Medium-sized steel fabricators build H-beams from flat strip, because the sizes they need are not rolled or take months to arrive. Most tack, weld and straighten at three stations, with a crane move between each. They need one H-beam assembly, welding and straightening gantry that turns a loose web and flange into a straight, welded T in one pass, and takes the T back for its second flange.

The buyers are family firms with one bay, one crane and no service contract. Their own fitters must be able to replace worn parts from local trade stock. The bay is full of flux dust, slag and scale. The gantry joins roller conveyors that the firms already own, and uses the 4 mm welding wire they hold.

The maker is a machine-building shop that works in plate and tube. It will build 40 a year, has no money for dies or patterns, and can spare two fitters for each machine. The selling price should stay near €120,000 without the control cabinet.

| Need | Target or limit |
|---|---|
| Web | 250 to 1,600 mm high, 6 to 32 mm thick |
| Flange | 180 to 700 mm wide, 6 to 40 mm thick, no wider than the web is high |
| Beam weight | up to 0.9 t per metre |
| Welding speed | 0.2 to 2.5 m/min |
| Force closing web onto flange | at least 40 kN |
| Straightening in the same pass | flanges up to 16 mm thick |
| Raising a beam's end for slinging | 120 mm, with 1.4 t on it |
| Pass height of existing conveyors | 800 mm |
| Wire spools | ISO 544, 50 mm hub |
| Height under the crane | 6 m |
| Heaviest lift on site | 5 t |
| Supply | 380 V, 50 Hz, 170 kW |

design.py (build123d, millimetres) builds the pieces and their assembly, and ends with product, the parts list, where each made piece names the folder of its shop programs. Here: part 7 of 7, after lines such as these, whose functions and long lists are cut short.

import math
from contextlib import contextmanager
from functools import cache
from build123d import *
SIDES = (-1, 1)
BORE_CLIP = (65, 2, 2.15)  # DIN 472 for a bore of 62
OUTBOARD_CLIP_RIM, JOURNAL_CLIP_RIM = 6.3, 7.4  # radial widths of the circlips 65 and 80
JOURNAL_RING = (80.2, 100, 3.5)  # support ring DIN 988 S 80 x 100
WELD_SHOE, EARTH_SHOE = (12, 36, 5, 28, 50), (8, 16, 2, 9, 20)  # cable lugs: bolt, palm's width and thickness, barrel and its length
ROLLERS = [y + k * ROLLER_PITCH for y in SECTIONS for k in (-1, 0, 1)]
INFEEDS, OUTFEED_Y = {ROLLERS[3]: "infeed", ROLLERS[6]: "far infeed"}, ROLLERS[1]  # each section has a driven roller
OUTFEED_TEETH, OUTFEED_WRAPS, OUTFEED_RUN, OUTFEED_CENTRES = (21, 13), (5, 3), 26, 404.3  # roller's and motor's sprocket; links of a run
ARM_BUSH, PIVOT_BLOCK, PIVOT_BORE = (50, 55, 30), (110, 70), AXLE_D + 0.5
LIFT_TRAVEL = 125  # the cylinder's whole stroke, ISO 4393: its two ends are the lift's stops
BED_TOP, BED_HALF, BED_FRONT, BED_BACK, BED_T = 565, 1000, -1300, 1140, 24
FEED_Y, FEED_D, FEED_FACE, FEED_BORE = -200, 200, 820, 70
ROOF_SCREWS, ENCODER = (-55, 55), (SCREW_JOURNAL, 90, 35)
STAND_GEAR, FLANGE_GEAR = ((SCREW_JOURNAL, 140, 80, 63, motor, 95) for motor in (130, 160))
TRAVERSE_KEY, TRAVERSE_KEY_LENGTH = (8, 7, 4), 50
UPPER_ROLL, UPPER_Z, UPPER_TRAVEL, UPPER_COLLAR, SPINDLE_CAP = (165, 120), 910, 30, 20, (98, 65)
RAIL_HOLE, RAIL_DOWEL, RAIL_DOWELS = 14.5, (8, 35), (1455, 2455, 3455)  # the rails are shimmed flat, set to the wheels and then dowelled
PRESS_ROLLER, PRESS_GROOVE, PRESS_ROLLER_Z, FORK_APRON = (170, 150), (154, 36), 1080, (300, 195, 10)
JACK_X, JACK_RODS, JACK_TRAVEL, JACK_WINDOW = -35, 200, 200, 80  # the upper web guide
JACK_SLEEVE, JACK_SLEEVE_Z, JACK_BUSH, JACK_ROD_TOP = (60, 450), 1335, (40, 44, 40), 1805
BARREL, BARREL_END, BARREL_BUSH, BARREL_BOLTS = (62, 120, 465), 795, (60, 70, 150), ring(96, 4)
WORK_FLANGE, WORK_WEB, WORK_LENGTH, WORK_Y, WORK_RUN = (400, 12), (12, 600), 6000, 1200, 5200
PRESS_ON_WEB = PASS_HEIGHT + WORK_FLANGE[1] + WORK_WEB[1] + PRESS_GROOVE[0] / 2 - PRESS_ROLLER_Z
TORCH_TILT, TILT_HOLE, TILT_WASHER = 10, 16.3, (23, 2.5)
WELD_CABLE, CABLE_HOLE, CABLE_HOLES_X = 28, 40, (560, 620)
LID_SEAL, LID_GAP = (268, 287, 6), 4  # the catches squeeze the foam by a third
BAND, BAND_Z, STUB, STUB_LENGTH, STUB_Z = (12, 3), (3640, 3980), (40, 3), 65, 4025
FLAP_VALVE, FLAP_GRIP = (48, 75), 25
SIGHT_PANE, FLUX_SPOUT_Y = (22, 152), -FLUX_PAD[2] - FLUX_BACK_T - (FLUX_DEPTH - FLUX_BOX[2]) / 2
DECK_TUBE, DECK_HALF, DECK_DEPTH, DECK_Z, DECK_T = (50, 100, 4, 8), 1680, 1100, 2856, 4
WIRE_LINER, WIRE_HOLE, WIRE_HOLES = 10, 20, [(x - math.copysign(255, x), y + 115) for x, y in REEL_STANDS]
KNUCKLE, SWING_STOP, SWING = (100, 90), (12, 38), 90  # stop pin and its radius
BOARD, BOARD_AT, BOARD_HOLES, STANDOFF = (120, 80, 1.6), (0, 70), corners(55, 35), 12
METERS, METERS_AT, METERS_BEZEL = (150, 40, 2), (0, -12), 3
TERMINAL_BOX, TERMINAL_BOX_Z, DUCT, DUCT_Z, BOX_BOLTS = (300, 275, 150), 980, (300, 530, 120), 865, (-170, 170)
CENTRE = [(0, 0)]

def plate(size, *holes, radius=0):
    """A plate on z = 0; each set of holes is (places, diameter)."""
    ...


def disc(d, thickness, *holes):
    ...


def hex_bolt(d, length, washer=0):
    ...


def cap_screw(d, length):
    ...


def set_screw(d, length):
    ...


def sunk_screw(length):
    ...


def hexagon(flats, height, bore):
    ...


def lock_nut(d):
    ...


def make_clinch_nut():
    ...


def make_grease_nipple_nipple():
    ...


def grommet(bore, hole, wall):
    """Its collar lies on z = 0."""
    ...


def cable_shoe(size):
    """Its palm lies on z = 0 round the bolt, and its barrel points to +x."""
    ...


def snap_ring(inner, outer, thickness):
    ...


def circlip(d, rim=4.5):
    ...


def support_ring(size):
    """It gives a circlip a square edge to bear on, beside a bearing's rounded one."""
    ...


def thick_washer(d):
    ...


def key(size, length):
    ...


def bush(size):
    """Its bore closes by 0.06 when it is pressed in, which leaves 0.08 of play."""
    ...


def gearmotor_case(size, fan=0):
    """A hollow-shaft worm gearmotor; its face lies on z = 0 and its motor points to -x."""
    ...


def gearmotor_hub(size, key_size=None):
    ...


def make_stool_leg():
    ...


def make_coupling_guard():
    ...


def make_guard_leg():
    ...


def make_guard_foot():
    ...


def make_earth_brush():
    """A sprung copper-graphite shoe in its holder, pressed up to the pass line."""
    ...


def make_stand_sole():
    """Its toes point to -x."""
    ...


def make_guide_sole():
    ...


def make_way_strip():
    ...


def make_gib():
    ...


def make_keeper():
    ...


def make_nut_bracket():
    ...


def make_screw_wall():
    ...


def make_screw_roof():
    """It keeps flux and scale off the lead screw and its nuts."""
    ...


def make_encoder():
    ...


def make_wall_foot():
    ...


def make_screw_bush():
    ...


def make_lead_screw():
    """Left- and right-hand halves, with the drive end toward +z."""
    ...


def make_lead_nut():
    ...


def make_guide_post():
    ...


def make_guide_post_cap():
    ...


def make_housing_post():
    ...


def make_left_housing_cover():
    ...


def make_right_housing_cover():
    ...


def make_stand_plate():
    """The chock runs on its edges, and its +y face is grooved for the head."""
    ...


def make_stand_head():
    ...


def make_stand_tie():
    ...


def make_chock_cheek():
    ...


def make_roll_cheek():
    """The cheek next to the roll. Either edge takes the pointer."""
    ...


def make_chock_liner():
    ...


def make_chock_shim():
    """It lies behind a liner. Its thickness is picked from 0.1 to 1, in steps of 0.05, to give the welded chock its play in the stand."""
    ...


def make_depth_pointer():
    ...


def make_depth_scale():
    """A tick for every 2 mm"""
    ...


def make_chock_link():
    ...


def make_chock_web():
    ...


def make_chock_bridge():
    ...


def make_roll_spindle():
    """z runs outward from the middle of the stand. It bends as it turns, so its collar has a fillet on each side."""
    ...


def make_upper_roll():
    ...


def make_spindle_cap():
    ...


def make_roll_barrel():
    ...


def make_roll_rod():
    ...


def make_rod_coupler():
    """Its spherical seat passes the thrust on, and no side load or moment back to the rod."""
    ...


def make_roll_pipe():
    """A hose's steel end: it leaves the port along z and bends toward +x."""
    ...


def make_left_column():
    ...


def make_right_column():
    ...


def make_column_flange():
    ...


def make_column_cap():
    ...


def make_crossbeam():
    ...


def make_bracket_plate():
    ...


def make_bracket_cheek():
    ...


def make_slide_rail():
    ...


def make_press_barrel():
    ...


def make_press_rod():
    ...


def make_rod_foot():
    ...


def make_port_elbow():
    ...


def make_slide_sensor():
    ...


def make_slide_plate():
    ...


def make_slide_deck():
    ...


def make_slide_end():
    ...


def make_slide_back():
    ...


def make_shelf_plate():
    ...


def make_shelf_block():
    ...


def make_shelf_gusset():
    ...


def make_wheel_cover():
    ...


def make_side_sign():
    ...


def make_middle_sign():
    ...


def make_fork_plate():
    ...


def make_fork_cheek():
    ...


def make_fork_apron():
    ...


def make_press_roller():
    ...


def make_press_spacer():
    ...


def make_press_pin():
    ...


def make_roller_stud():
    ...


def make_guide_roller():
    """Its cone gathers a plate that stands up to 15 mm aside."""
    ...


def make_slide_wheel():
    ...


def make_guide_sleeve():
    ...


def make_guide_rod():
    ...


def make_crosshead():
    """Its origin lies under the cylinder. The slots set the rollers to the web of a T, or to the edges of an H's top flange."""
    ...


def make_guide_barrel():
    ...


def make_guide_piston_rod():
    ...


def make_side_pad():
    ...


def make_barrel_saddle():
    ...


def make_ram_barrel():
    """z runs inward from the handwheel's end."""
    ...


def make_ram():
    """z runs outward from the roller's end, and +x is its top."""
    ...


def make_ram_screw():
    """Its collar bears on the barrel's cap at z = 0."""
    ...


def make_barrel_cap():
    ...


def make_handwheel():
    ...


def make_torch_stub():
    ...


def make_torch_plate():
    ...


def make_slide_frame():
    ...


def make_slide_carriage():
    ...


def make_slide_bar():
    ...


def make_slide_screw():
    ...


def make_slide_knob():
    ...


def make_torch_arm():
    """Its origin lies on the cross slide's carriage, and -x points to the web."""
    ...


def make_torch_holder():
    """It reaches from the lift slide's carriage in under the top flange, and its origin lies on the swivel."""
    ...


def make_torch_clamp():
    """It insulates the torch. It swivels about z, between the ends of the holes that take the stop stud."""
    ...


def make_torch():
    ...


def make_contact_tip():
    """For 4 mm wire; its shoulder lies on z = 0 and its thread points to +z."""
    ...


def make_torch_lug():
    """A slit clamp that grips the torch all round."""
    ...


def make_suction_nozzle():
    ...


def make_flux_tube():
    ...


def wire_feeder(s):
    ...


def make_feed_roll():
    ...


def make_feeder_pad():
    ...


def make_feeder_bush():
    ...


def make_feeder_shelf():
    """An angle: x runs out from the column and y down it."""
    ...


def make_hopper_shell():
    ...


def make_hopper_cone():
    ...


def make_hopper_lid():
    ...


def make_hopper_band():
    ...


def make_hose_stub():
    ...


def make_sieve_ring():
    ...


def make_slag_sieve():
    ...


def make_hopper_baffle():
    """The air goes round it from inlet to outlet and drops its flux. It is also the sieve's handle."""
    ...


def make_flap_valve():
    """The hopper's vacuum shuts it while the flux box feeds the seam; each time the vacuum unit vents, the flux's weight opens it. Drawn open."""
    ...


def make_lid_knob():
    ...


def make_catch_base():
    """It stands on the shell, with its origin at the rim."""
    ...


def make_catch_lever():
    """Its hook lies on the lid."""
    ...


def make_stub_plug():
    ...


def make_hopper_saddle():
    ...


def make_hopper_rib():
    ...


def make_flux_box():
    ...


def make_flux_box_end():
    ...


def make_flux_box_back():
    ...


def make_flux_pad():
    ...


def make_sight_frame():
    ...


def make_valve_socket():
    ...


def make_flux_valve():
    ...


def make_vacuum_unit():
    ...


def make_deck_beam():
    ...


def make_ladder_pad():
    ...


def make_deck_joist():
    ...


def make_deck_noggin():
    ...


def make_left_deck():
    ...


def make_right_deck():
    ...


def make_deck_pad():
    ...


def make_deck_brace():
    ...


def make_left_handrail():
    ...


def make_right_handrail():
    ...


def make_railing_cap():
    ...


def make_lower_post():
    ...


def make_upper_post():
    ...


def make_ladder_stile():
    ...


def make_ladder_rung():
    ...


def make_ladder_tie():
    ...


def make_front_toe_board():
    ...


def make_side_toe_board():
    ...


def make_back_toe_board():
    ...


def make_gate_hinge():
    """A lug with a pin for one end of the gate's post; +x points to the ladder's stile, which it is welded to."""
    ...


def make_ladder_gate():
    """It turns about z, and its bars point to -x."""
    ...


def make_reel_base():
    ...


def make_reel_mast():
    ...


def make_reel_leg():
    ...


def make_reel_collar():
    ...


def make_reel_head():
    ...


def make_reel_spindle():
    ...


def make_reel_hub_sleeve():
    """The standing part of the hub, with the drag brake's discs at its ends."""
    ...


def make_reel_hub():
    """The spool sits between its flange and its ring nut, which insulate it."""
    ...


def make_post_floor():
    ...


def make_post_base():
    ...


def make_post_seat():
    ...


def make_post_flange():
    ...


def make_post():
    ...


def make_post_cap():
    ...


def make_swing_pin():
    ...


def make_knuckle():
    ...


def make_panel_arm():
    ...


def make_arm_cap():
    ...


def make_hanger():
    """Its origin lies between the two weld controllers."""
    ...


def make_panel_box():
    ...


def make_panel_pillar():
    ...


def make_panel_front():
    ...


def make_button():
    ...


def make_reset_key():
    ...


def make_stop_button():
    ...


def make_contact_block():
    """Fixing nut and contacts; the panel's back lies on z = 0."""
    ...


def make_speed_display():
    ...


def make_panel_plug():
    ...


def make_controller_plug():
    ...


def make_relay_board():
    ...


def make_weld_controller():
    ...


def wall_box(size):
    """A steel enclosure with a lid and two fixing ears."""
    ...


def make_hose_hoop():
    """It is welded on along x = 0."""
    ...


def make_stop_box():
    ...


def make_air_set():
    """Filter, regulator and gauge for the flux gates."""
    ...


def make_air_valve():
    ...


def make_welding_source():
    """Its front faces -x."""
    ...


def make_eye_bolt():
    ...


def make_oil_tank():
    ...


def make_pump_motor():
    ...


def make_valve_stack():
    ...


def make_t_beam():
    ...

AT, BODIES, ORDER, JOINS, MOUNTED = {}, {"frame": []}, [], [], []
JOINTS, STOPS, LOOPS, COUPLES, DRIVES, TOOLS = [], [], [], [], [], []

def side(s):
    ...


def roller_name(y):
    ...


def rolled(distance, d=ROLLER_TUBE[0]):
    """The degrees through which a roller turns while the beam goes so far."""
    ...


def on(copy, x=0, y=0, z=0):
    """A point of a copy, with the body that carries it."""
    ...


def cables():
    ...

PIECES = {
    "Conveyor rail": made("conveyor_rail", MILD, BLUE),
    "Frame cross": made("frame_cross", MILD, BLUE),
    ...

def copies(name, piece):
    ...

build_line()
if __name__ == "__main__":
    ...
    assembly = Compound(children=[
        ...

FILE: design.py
        *copies("Stool leg", make_stool_leg()),  # Stool leg
        *copies("Coupling guard", make_coupling_guard()),  # Coupling guard
        *copies("Guard leg", make_guard_leg()),  # Guard leg
        *copies("Guard foot", make_guard_foot()),  # Guard foot
        *copies("Earth brush", make_earth_brush()),  # Earth brush
        *copies("Cable bush", grommet(WELD_CABLE + 1, CABLE_HOLE, BED_T)),  # Cable bush
        *copies("Stand sole", make_stand_sole()),  # Stand sole
        *copies("Guide sole", make_guide_sole()),  # Guide sole
        *copies("Way strip", make_way_strip()),  # Way strip
        *copies("Gib", make_gib()),  # Gib
        *copies("Keeper", make_keeper()),  # Keeper
        *copies("Grease nipple", make_grease_nipple_nipple()),  # Grease nipple
        *copies("Wall foot", make_wall_foot()),  # Wall foot
        *copies("Nut bracket", make_nut_bracket()),  # Nut bracket
        *copies("Screw wall", make_screw_wall()),  # Screw wall
        *copies("Screw roof", make_screw_roof()),  # Screw roof
        *copies("Screw bush", make_screw_bush()),  # Screw bush
        *copies("Lead screw", make_lead_screw()),  # Lead screw
        *copies("Lead nut", make_lead_nut()),  # Lead nut
        *copies("Stand gearmotor", gearmotor_case(STAND_GEAR)),  # Stand gearmotor
        *copies("Stand gearmotor hub", gearmotor_hub(STAND_GEAR, TRAVERSE_KEY)),  # Stand gearmotor hub
        *copies("Flange guide gearmotor", gearmotor_case(FLANGE_GEAR)),  # Flange guide gearmotor
        *copies("Flange guide gearmotor hub", gearmotor_hub(FLANGE_GEAR, TRAVERSE_KEY)),  # Flange guide gearmotor hub
        *copies("Traverse key", key(TRAVERSE_KEY, TRAVERSE_KEY_LENGTH)),  # Traverse key
        *copies("Encoder", make_encoder()),  # Encoder
        *copies("Encoder hub", gearmotor_hub(ENCODER)),  # Encoder hub
        *copies("Guide post", make_guide_post()),  # Guide post
        *copies("Guide post cap", make_guide_post_cap()),  # Guide post cap
        *copies("Housing post", make_housing_post()),  # Housing post
        *copies("Left housing cover", make_left_housing_cover()),  # Left housing cover
        *copies("Right housing cover", make_right_housing_cover()),  # Right housing cover
        *copies("Stand plate", make_stand_plate()),  # Stand plate
        *copies("Stand head", make_stand_head()),  # Stand head
        *copies("Stand tie", make_stand_tie()),  # Stand tie
        *copies("Chock cheek", make_chock_cheek()),  # Chock cheek
        *copies("Roll cheek", make_roll_cheek()),  # Roll cheek
        *copies("Chock web", make_chock_web()),  # Chock web
        *copies("Chock link", make_chock_link()),  # Chock link
        *copies("Chock bridge", make_chock_bridge()),  # Chock bridge
        *copies("Chock shim", make_chock_shim()),  # Chock shim
        *copies("Chock liner", make_chock_liner()),  # Chock liner
        *copies("Depth pointer", make_depth_pointer()),  # Depth pointer
        *copies("Depth scale", make_depth_scale()),  # Depth scale
        *copies("Roll spindle", make_roll_spindle()),  # Roll spindle
        *copies("Upper roll", make_upper_roll()),  # Upper roll
        *copies("Spindle cap", make_spindle_cap()),  # Spindle cap
        *copies("Roll barrel", make_roll_barrel()),  # Roll barrel
        *copies("Roll rod", make_roll_rod()),  # Roll rod
        *copies("Rod coupler", make_rod_coupler()),  # Rod coupler
        *copies("Roll pipe", make_roll_pipe()),  # Roll pipe
        *copies("Left column", make_left_column()),  # Left column
        *copies("Right column", make_right_column()),  # Right column
        *copies("Column flange", make_column_flange()),  # Column flange
        *copies("Column cap", make_column_cap()),  # Column cap
        *copies("Crossbeam", make_crossbeam()),  # Crossbeam
        *copies("Bracket plate", make_bracket_plate()),  # Bracket plate
        *copies("Bracket cheek", make_bracket_cheek()),  # Bracket cheek
        *copies("Slide rail", make_slide_rail()),  # Slide rail
        *copies("Rail dowel", disc(*RAIL_DOWEL)),  # Rail dowel
        *copies("Press barrel", make_press_barrel()),  # Press barrel
        *copies("Press rod", make_press_rod()),  # Press rod
        *copies("Rod foot", make_rod_foot()),  # Rod foot
        *copies("Port elbow", make_port_elbow()),  # Port elbow
        *copies("Slide sensor", make_slide_sensor()),  # Slide sensor
        *copies("Slide plate", make_slide_plate()),  # Slide plate
        *copies("Slide deck", make_slide_deck()),  # Slide deck
        *copies("Slide end", make_slide_end()),  # Slide end
        *copies("Slide back", make_slide_back()),  # Slide back
        *copies("Shelf plate", make_shelf_plate()),  # Shelf plate
        *copies("Shelf block", make_shelf_block()),  # Shelf block
        *copies("Shelf gusset", make_shelf_gusset()),  # Shelf gusset
        *copies("Wheel cover", make_wheel_cover()),  # Wheel cover
        *copies("Side sign", make_side_sign()),  # Side sign
        *copies("Middle sign", make_middle_sign()),  # Middle sign
        *copies("Fork plate", make_fork_plate()),  # Fork plate
        *copies("Fork cheek", make_fork_cheek()),  # Fork cheek
        *copies("Fork apron", make_fork_apron()),  # Fork apron
        *copies("Press roller", make_press_roller()),  # Press roller
        *copies("Press pin", make_press_pin()),  # Press pin
        *copies("Press spacer", make_press_spacer()),  # Press spacer
        *copies("Roller stud", make_roller_stud()),  # Roller stud
        *copies("Guide roller", make_guide_roller()),  # Guide roller
        *copies("Slide wheel", make_slide_wheel()),  # Slide wheel
        *copies("Guide sleeve", make_guide_sleeve()),  # Guide sleeve
        *copies("Guide rod", make_guide_rod()),  # Guide rod
        *copies("Crosshead", make_crosshead()),  # Crosshead
        *copies("Guide barrel", make_guide_barrel()),  # Guide barrel
        *copies("Guide piston rod", make_guide_piston_rod()),  # Guide piston rod
        *copies("Side pad", make_side_pad()),  # Side pad
        *copies("Barrel saddle", make_barrel_saddle()),  # Barrel saddle
        *copies("Ram barrel", make_ram_barrel()),  # Ram barrel
        *copies("Ram bush", bush(BARREL_BUSH)),  # Ram bush
        *copies("Ram", make_ram()),  # Ram
        *copies("Ram screw", make_ram_screw()),  # Ram screw
        *copies("Barrel cap", make_barrel_cap()),  # Barrel cap
        *copies("Handwheel", make_handwheel()),  # Handwheel
        *copies("Torch stub", make_torch_stub()),  # Torch stub
        *copies("Torch plate", make_torch_plate()),  # Torch plate
        *copies("Cross slide frame", make_slide_frame()),  # Cross slide frame
        *copies("Lift slide frame", make_slide_frame()),  # Lift slide frame
        *copies("Slide carriage", make_slide_carriage()),  # Slide carriage
        *copies("Slide bar", make_slide_bar()),  # Slide bar
        *copies("Slide screw", make_slide_screw()),  # Slide screw
        *copies("Slide knob", make_slide_knob()),  # Slide knob
        *copies("Lock nut M8", lock_nut(8)),  # Lock nut M8
        *copies("Lock nut M12", lock_nut(12)),  # Lock nut M12
        *copies("Clinch nut M6", make_clinch_nut()),  # Clinch nut M6
        *copies("Torch arm", make_torch_arm()),  # Torch arm
        *copies("Torch holder", make_torch_holder()),  # Torch holder
        *copies("Torch clamp", make_torch_clamp()),  # Torch clamp
        *copies("Torch", make_torch()),  # Torch
        *copies("Contact tip", make_contact_tip()),  # Contact tip
        *copies("Torch lug", make_torch_lug()),  # Torch lug
        *copies("Weld cable shoe", cable_shoe(WELD_SHOE)),  # Weld cable shoe
        *copies("Suction nozzle", make_suction_nozzle()),  # Suction nozzle
        *copies("Flux tube", make_flux_tube()),  # Flux tube
        *copies("Left wire feeder", wire_feeder(-1)),  # Left wire feeder
        *copies("Left feed roll", make_feed_roll()),  # Left feed roll
        *copies("Right wire feeder", wire_feeder(1)),  # Right wire feeder
        *copies("Right feed roll", make_feed_roll()),  # Right feed roll
        *copies("Feeder shelf", make_feeder_shelf()),  # Feeder shelf
        *copies("Feeder pad", make_feeder_pad()),  # Feeder pad
        *copies("Feeder bush", make_feeder_bush()),  # Feeder bush
        *copies("Hopper shell", make_hopper_shell()),  # Hopper shell
        *copies("Hopper cone", make_hopper_cone()),  # Hopper cone
        *copies("Hopper lid", make_hopper_lid()),  # Hopper lid
        *copies("Hopper band", make_hopper_band()),  # Hopper band
        *copies("Hose stub", make_hose_stub()),  # Hose stub
        *copies("Sieve ring", make_sieve_ring()),  # Sieve ring
        *copies("Slag sieve", make_slag_sieve()),  # Slag sieve
        *copies("Hopper baffle", make_hopper_baffle()),  # Hopper baffle
        *copies("Flap valve", make_flap_valve()),  # Flap valve
        *copies("Lid knob", make_lid_knob()),  # Lid knob
        *copies("Lid seal", disc(*LID_SEAL[1:], (CENTRE, LID_SEAL[0]))),  # Lid seal
        *copies("Stub plug", make_stub_plug()),  # Stub plug
        *copies("Catch base", make_catch_base()),  # Catch base
        *copies("Catch lever", make_catch_lever()),  # Catch lever
        *copies("Hopper saddle", make_hopper_saddle()),  # Hopper saddle
        *copies("Hopper rib", make_hopper_rib()),  # Hopper rib
        *copies("Flux box", make_flux_box()),  # Flux box
        *copies("Flux box end", make_flux_box_end()),  # Flux box end
        *copies("Flux box back", make_flux_box_back()),  # Flux box back
        *copies("Flux pad", make_flux_pad()),  # Flux pad
        *copies("Sight frame", make_sight_frame()),  # Sight frame
        *copies("Sight pane", plate((*SIGHT_PANE, 6))),  # Sight pane
        *copies("Flux valve", make_flux_valve()),  # Flux valve
        *copies("Valve socket", make_valve_socket()),  # Valve socket
        *copies("Vacuum unit", make_vacuum_unit()),  # Vacuum unit
        *copies("Vacuum gauge", disc(84, 3)),  # Vacuum gauge
        *copies("Deck beam", make_deck_beam()),  # Deck beam
        *copies("Ladder pad", make_ladder_pad()),  # Ladder pad
        *copies("Deck joist", make_deck_joist()),  # Deck joist
        *copies("Deck noggin", make_deck_noggin()),  # Deck noggin
        *copies("Left deck", make_left_deck()),  # Left deck
        *copies("Right deck", make_right_deck()),  # Right deck
        *copies("Deck pad", make_deck_pad()),  # Deck pad
        *copies("Deck brace", make_deck_brace()),  # Deck brace
        *copies("Left handrail", make_left_handrail()),  # Left handrail
        *copies("Right handrail", make_right_handrail()),  # Right handrail
        *copies("Lower post", make_lower_post()),  # Lower post
        *copies("Upper post", make_upper_post()),  # Upper post
        *copies("Ladder stile", make_ladder_stile()),  # Ladder stile
        *copies("Ladder rung", make_ladder_rung()),  # Ladder rung
        *copies("Railing cap", make_railing_cap()),  # Railing cap
        *copies("Ladder tie", make_ladder_tie()),  # Ladder tie
        *copies("Front toe board", make_front_toe_board()),  # Front toe board
        *copies("Side toe board", make_side_toe_board()),  # Side toe board
        *copies("Back toe board", make_back_toe_board()),  # Back toe board
        *copies("Gate hinge", make_gate_hinge()),  # Gate hinge
        *copies("Ladder gate", make_ladder_gate()),  # Ladder gate
        *copies("Reel base", make_reel_base()),  # Reel base
        *copies("Reel mast", make_reel_mast()),  # Reel mast
        *copies("Reel leg", make_reel_leg()),  # Reel leg
        *copies("Reel collar", make_reel_collar()),  # Reel collar
        *copies("Reel head", make_reel_head()),  # Reel head
        *copies("Reel spindle", make_reel_spindle()),  # Reel spindle
        *copies("Reel hub sleeve", make_reel_hub_sleeve()),  # Reel hub sleeve
        *copies("Reel hub", make_reel_hub()),  # Reel hub

        *copies("Wire bush", grommet(WIRE_LINER, WIRE_HOLE, DECK_T)),  # Wire bush
        *copies("Post floor", make_post_floor()),  # Post floor
        *copies("Post base", make_post_base()),  # Post base
        *copies("Post seat", make_post_seat()),  # Post seat
        *copies("Post flange", make_post_flange()),  # Post flange
        *copies("Post", make_post()),  # Post
        *copies("Post cap", make_post_cap()),  # Post cap
        *copies("Swing pin", make_swing_pin()),  # Swing pin
        *copies("Knuckle", make_knuckle()),  # Knuckle
        *copies("Stop pin", disc(SWING_STOP[0], 30)),  # Stop pin
        *copies("Panel arm", make_panel_arm()),  # Panel arm
        *copies("Arm cap", make_arm_cap()),  # Arm cap
        *copies("Hanger", make_hanger()),  # Hanger
        *copies("Panel box", make_panel_box()),  # Panel box
        *copies("Panel pillar", make_panel_pillar()),  # Panel pillar
        *copies("Panel front", make_panel_front()),  # Panel front
        *copies("Push button", make_button()),  # Push button
        *copies("Push button block", make_contact_block()),  # Push button block
        *copies("Lamp", make_button()),  # Lamp
        *copies("Lamp block", make_contact_block()),  # Lamp block
        *copies("Reset key", make_reset_key()),  # Reset key
        *copies("Reset key block", make_contact_block()),  # Reset key block
        *copies("Stop button", make_stop_button()),  # Stop button
        *copies("Stop button block", make_contact_block()),  # Stop button block
        *copies("Speed display", make_speed_display()),  # Speed display
        *copies("Panel plug", make_panel_plug()),  # Panel plug
        *copies("Panel plug nut", hexagon(32, 6, 25)),  # Panel plug nut
        *copies("Relay board", make_relay_board()),  # Relay board
        *copies("Board standoff", hexagon(5.5, STANDOFF, 3)),  # Board standoff
        *copies("Weld controller", make_weld_controller()),  # Weld controller
        *copies("Controller meters", plate(METERS)),  # Controller meters
        *copies("Controller stop", make_stop_button()),  # Controller stop
        *copies("Controller plug", make_controller_plug()),  # Controller plug
        *copies("Terminal box", wall_box(TERMINAL_BOX)),  # Terminal box
        *copies("Service duct", wall_box(DUCT)),  # Service duct
        *copies("Earth terminal", cable_shoe(EARTH_SHOE)),  # Earth terminal
        *copies("Hose hoop", make_hose_hoop()),  # Hose hoop
        *copies("Stop box", make_stop_box()),  # Stop box
        *copies("Stop box button", make_stop_button()),  # Stop box button
        *copies("Air set", make_air_set()),  # Air set
        *copies("Air valve", make_air_valve()),  # Air valve
        *copies("Welding source", make_welding_source()),  # Welding source
        *copies("Eye bolt", make_eye_bolt()),  # Eye bolt
        *copies("Oil tank", make_oil_tank()),  # Oil tank
        *copies("Pump motor", make_pump_motor()),  # Pump motor
        *copies("Valve stack", make_valve_stack()),  # Valve stack
        *copies("T-beam", make_t_beam()),  # T-beam
        *copies("Bush 50", bush(ARM_BUSH)),  # Bush 50
        *copies("Bush 40", bush(JACK_BUSH)),  # Bush 40
        *copies("Circlip 30", circlip(30)),  # Circlip 30
        *copies("Circlip 40", circlip(40)),  # Circlip 40
        *copies("Circlip 50", circlip(50)),  # Circlip 50
        *copies("Circlip 65", circlip(65, OUTBOARD_CLIP_RIM)),  # Circlip 65
        *copies("Circlip 80", circlip(80, JOURNAL_CLIP_RIM)),  # Circlip 80
        *copies("Stop stud", set_screw(10, 20)),  # Stop stud
        *copies("Spring washer", disc(*TILT_WASHER, (CENTRE, 10.5))),  # Spring washer
        *copies("Thick washer 10", thick_washer(10)),  # Thick washer 10
        *copies("Thick washer 12", thick_washer(12)),  # Thick washer 12
        *copies("Thick washer 16", thick_washer(16)),  # Thick washer 16
        *copies("Thick washer 24", thick_washer(24)),  # Thick washer 24
        *copies("Bore circlip", snap_ring(BORE_CLIP[0] - 11, *BORE_CLIP[:2])),  # Bore circlip
        *copies("Support ring 80", support_ring(JOURNAL_RING)),  # Support ring 80
        *copies("Washer bolt M16x40", hex_bolt(16, 40, 3)),  # Washer bolt M16x40
        *copies("Washer bolt M16x180", hex_bolt(16, 180, 3)),  # Washer bolt M16x180
        *copies("Bolt M12x20", hex_bolt(12, 20)),  # Bolt M12x20
        *copies("Bolt M12x25", hex_bolt(12, 25)),  # Bolt M12x25
        *copies("Bolt M12x30", hex_bolt(12, 30)),  # Bolt M12x30
        *copies("Bolt M12x35", hex_bolt(12, 35)),  # Bolt M12x35
        *copies("Bolt M12x40", hex_bolt(12, 40)),  # Bolt M12x40
        *copies("Bolt M12x50", hex_bolt(12, 50)),  # Bolt M12x50
        *copies("Bolt M16x25", hex_bolt(16, 25)),  # Bolt M16x25
        *copies("Bolt M16x30", hex_bolt(16, 30)),  # Bolt M16x30
        *copies("Bolt M16x35", hex_bolt(16, 35)),  # Bolt M16x35
        *copies("Bolt M16x45", hex_bolt(16, 45)),  # Bolt M16x45
        *copies("Bolt M16x60", hex_bolt(16, 60)),  # Bolt M16x60
        *copies("Bolt M16x110", hex_bolt(16, 110)),  # Bolt M16x110
        *copies("Bolt M20x45", hex_bolt(20, 45)),  # Bolt M20x45
        *copies("Bolt M20x65", hex_bolt(20, 65)),  # Bolt M20x65
        *copies("Bolt M20x110", hex_bolt(20, 110)),  # Bolt M20x110
        *copies("Bolt M24x65", hex_bolt(24, 65)),  # Bolt M24x65
        *copies("Bolt M24x100", hex_bolt(24, 100)),  # Bolt M24x100
        *copies("Screw M3x6", cap_screw(3, 6)),  # Screw M3x6
        *copies("Screw M6x12", cap_screw(6, 12)),  # Screw M6x12
        *copies("Screw M6x16", cap_screw(6, 16)),  # Screw M6x16
        *copies("Screw M6x20", cap_screw(6, 20)),  # Screw M6x20
        *copies("Screw M6x40", cap_screw(6, 40)),  # Screw M6x40
        *copies("Screw M8x12", cap_screw(8, 12)),  # Screw M8x12
        *copies("Screw M8x16", cap_screw(8, 16)),  # Screw M8x16
        *copies("Screw M8x20", cap_screw(8, 20)),  # Screw M8x20
        *copies("Screw M8x25", cap_screw(8, 25)),  # Screw M8x25
        *copies("Screw M8x30", cap_screw(8, 30)),  # Screw M8x30
        *copies("Screw M8x35", cap_screw(8, 35)),  # Screw M8x35
        *copies("Screw M8x40", cap_screw(8, 40)),  # Screw M8x40
        *copies("Screw M10x20", cap_screw(10, 20)),  # Screw M10x20
        *copies("Screw M10x25", cap_screw(10, 25)),  # Screw M10x25
        *copies("Screw M10x30", cap_screw(10, 30)),  # Screw M10x30
        *copies("Screw M10x140", cap_screw(10, 140)),  # Screw M10x140
        *copies("Screw M12x30", cap_screw(12, 30)),  # Screw M12x30
        *copies("Screw M12x40", cap_screw(12, 40)),  # Screw M12x40
        *copies("Screw M12x80", cap_screw(12, 80)),  # Screw M12x80
        *copies("Screw M16x70", cap_screw(16, 70)),  # Screw M16x70
        *copies("Sunk screw M6x16", sunk_screw(16)),  # Sunk screw M6x16
        *copies("Set screw M6x6", set_screw(6, 6)),  # Set screw M6x6
        *copies("Set screw M8x10", set_screw(8, 10)),  # Set screw M8x10
        *copies("Set screw M8x16", set_screw(8, 16)),  # Set screw M8x16
        *copies("Set screw M10x8", set_screw(10, 8)),  # Set screw M10x8
        *copies("Set screw M12x20", set_screw(12, 20)),  # Set screw M12x20
        *copies("Set screw M12x50", set_screw(12, 50)),  # Set screw M12x50
        *copies("Set screw M12x60", set_screw(12, 60)),  # Set screw M12x60
    ])

    names = [f"{name}-{k + 1}" for name in PIECES for k in range(len(AT[name]))]
    boxes = {name: copy.bounding_box(optimal=False) for name, copy in zip(names, assembly.children)}

    def touch(a, b):
        return all(p - 1 < v and u - 1 < q for p, q, u, v in zip(boxes[a].min, boxes[a].max, boxes[b].min, boxes[b].max))

    def measured(steps):
        """A piece without a travel of its own comes in by its length and 30 more."""
        for step in steps:
            if "group" in step:
                measured(step["steps"])
            elif step.get("travel", 0) is None:
                step["travel"] = round(sum(abs(v) * size for v, size in zip(step["from"], boxes[step["put"][0]].size))) + 30
        return steps

    def feeding(distance):
        rollers = [roller_name(y) for y in ROLLERS if y != OUTFEED_Y] + [f"{lift} lift {roller}" for lift in ("outer", "inner") for roller in ("roller", "fixed roller")]
        return {"beam": -distance, **dict.fromkeys(rollers, rolled(distance)), "outfeed motor": rolled(distance * OUTFEED_TEETH[0] / OUTFEED_TEETH[1]),
                "feed": rolled(distance, FEED_D), "press roller": -rolled(distance, PRESS_GROOVE[0]), **both("upper roll", -rolled(distance, UPPER_ROLL[0]))}

    def mouth(copy, length):
        return list(on(copy, z=length - 5)[:3])

    def both(name, value):
        return {f"{side(s)} {name}": value for s in SIDES}

    product = {
        "name": "H-beam assembly, welding and straightening gantry",
        "yearly": 40,
        "pieces": PIECES,
        "bodies": BODIES,
        # Fixing screws go into their tapped holes with medium thread lock.
        "joins": [[a, b, kind] for copies, others, kind in JOINS for a in copies for b in others if touch(a, b)],  # all welds are MAG
        "joints": JOINTS,
        "stops": STOPS,
        "loops": LOOPS,
        "couples": COUPLES,
        "drives": DRIVES,  # no drive has a brake: holding valves keep the cylinders, and the traverse screws lock themselves
        "tools": TOOLS,
        # Supply: 380 V, 50 Hz, three-phase. The cabinet (isolator, a breaker for each circuit, PLC, inverters, contactors, safety relay) stands apart;
        # its cables end at the terminal box on the left pedestal. Each motor's fourth core is its earth; 16 mm2 earths the frame from that box.
        # 380 V, 9 A, feed inverter: feed motor, 4 x 2.5 mm2 from the terminal box.
        # 380 V, 0.3 A, a breaker and contactor ahead of that inverter: the feed motor's fan, which runs whenever the inverter is enabled; 4 x 1.5 mm2.
        # 380 V, 6 A, conveyor inverter: two infeed gearmotors and the outfeed gearmotor; 4 x 1.5 mm2 and a screened pair.
        # 24 V DC, 3 A, over those pairs: the three motors' fans, which run whenever that inverter is enabled.
        # 380 V, an inverter each, which limits the torque to the rating: stand gearmotor, 1.6 A, and flange guide gearmotor, 2.7 A; 4 x 1.5 mm2.
        # 380 V, contactors: pump motor, 9 A, and each vacuum unit, 6.5 A, which stops between beams; 4 x 2.5 mm2.
        # A vacuum unit's own timer vents its hopper for 15 s in each 1.5 m of seam, so that the flux box fills again.
        # 380 V, 105 A each, 125 A fuses and contactors: two welding sources, 4 x 35 mm2. They give 44 V, 1250 A DC over 2 x 240 mm2 a pole:
        # plus to the torch lugs, minus to the earth brushes.
        # 110 V DC, 2 A, isolated from earth, from each weld controller: its wire feeder. Each controller has a cable to its source, which supplies it.
        # 24 V DC, 10 A, from the cabinet: valve stack (press, upper guide, straighteners, lifts), air valve, and the panel with its lamp, display, buttons and relay board.
        # PLC inputs: the slide sensors; each traverse's encoder, whose limit contacts also stop its inverter; and each straightener's transducer,
        # by which its proportional valve holds the roll's depth to 0.1 mm.
        # The stop buttons of the panel and the column lie in series in the safety relay's two channels, and only the panel's key resets it. It cuts inverters,
        # valves and all contactors, those of the welding sources too. One of its contacts feeds the relays of the board, which enable the weld controllers.
        # The third contact of the panel's stop button reports to the PLC.
        # Valves on the cylinders themselves keep slide, upper guide and lifts up, even if a hose bursts.
        # The pump holds 14 MPa and gives only the oil that is drawn. Reducing-relieving valves set 6 MPa for press and upper guide, and 10 MPa for each lift.
        "cables": cables(),
        "order": measured(ORDER),
        "show": [
            {"move": {"press": 1000, "upper guide": JACK_TRAVEL, "flange guide screw": 4000, "stand screw": 3000, **both("straightener", UPPER_TRAVEL),
                      **both("handwheel", 3600), **both("torch across knob", 8000), **both("torch lift knob", 8000)}, "seconds": 1.2},
            {"move": feeding(1600), "seconds": 1.2},
            {"move": {"press": PRESS_ON_WEB, "upper guide": 0, "flange guide screw": -2290, "stand screw": 0, **both("straightener", -15),
                      **both("handwheel", 0), **both("torch across knob", 0), **both("torch lift knob", 0), "inner lift": 39}, "seconds": 1.2},
            {"move": {**feeding(WORK_RUN), **both("wire feed", 2160), **both("reel", 300)}, "seconds": 2.5, "steady": True},
            {"move": {"outer lift": LIFT_TRAVEL}, "seconds": 0.8},
        ],
        "carries": [{"on": ["Roller tube-2"], "newtons": 11000}, {"on": ["Right deck-1"], "newtons": 2000}],  # 1 t a metre; two fitters
        "stands": False,
        "mounted": MOUNTED,  # all have holes for floor anchors
        "spec": {"grams": 10_000_000, "size": [None, None, 5300], "volts": 380, "watts": 170_000, "flows": [
            {"of": "air", "in": mouth("Hose stub-3", STUB_LENGTH), "out": mouth("Hose stub-4", STUB_LENGTH), "bore": 30},
            {"of": "flux", "in": mouth("Hose stub-3", STUB_LENGTH), "out": mouth("Flap valve-1", FLAP_VALVE[1]), "bore": 3},
            {"of": "flux", "in": mouth("Hose stub-5", STUB_LENGTH), "out": mouth("Flux valve-1", 75), "bore": 15}]},
    }
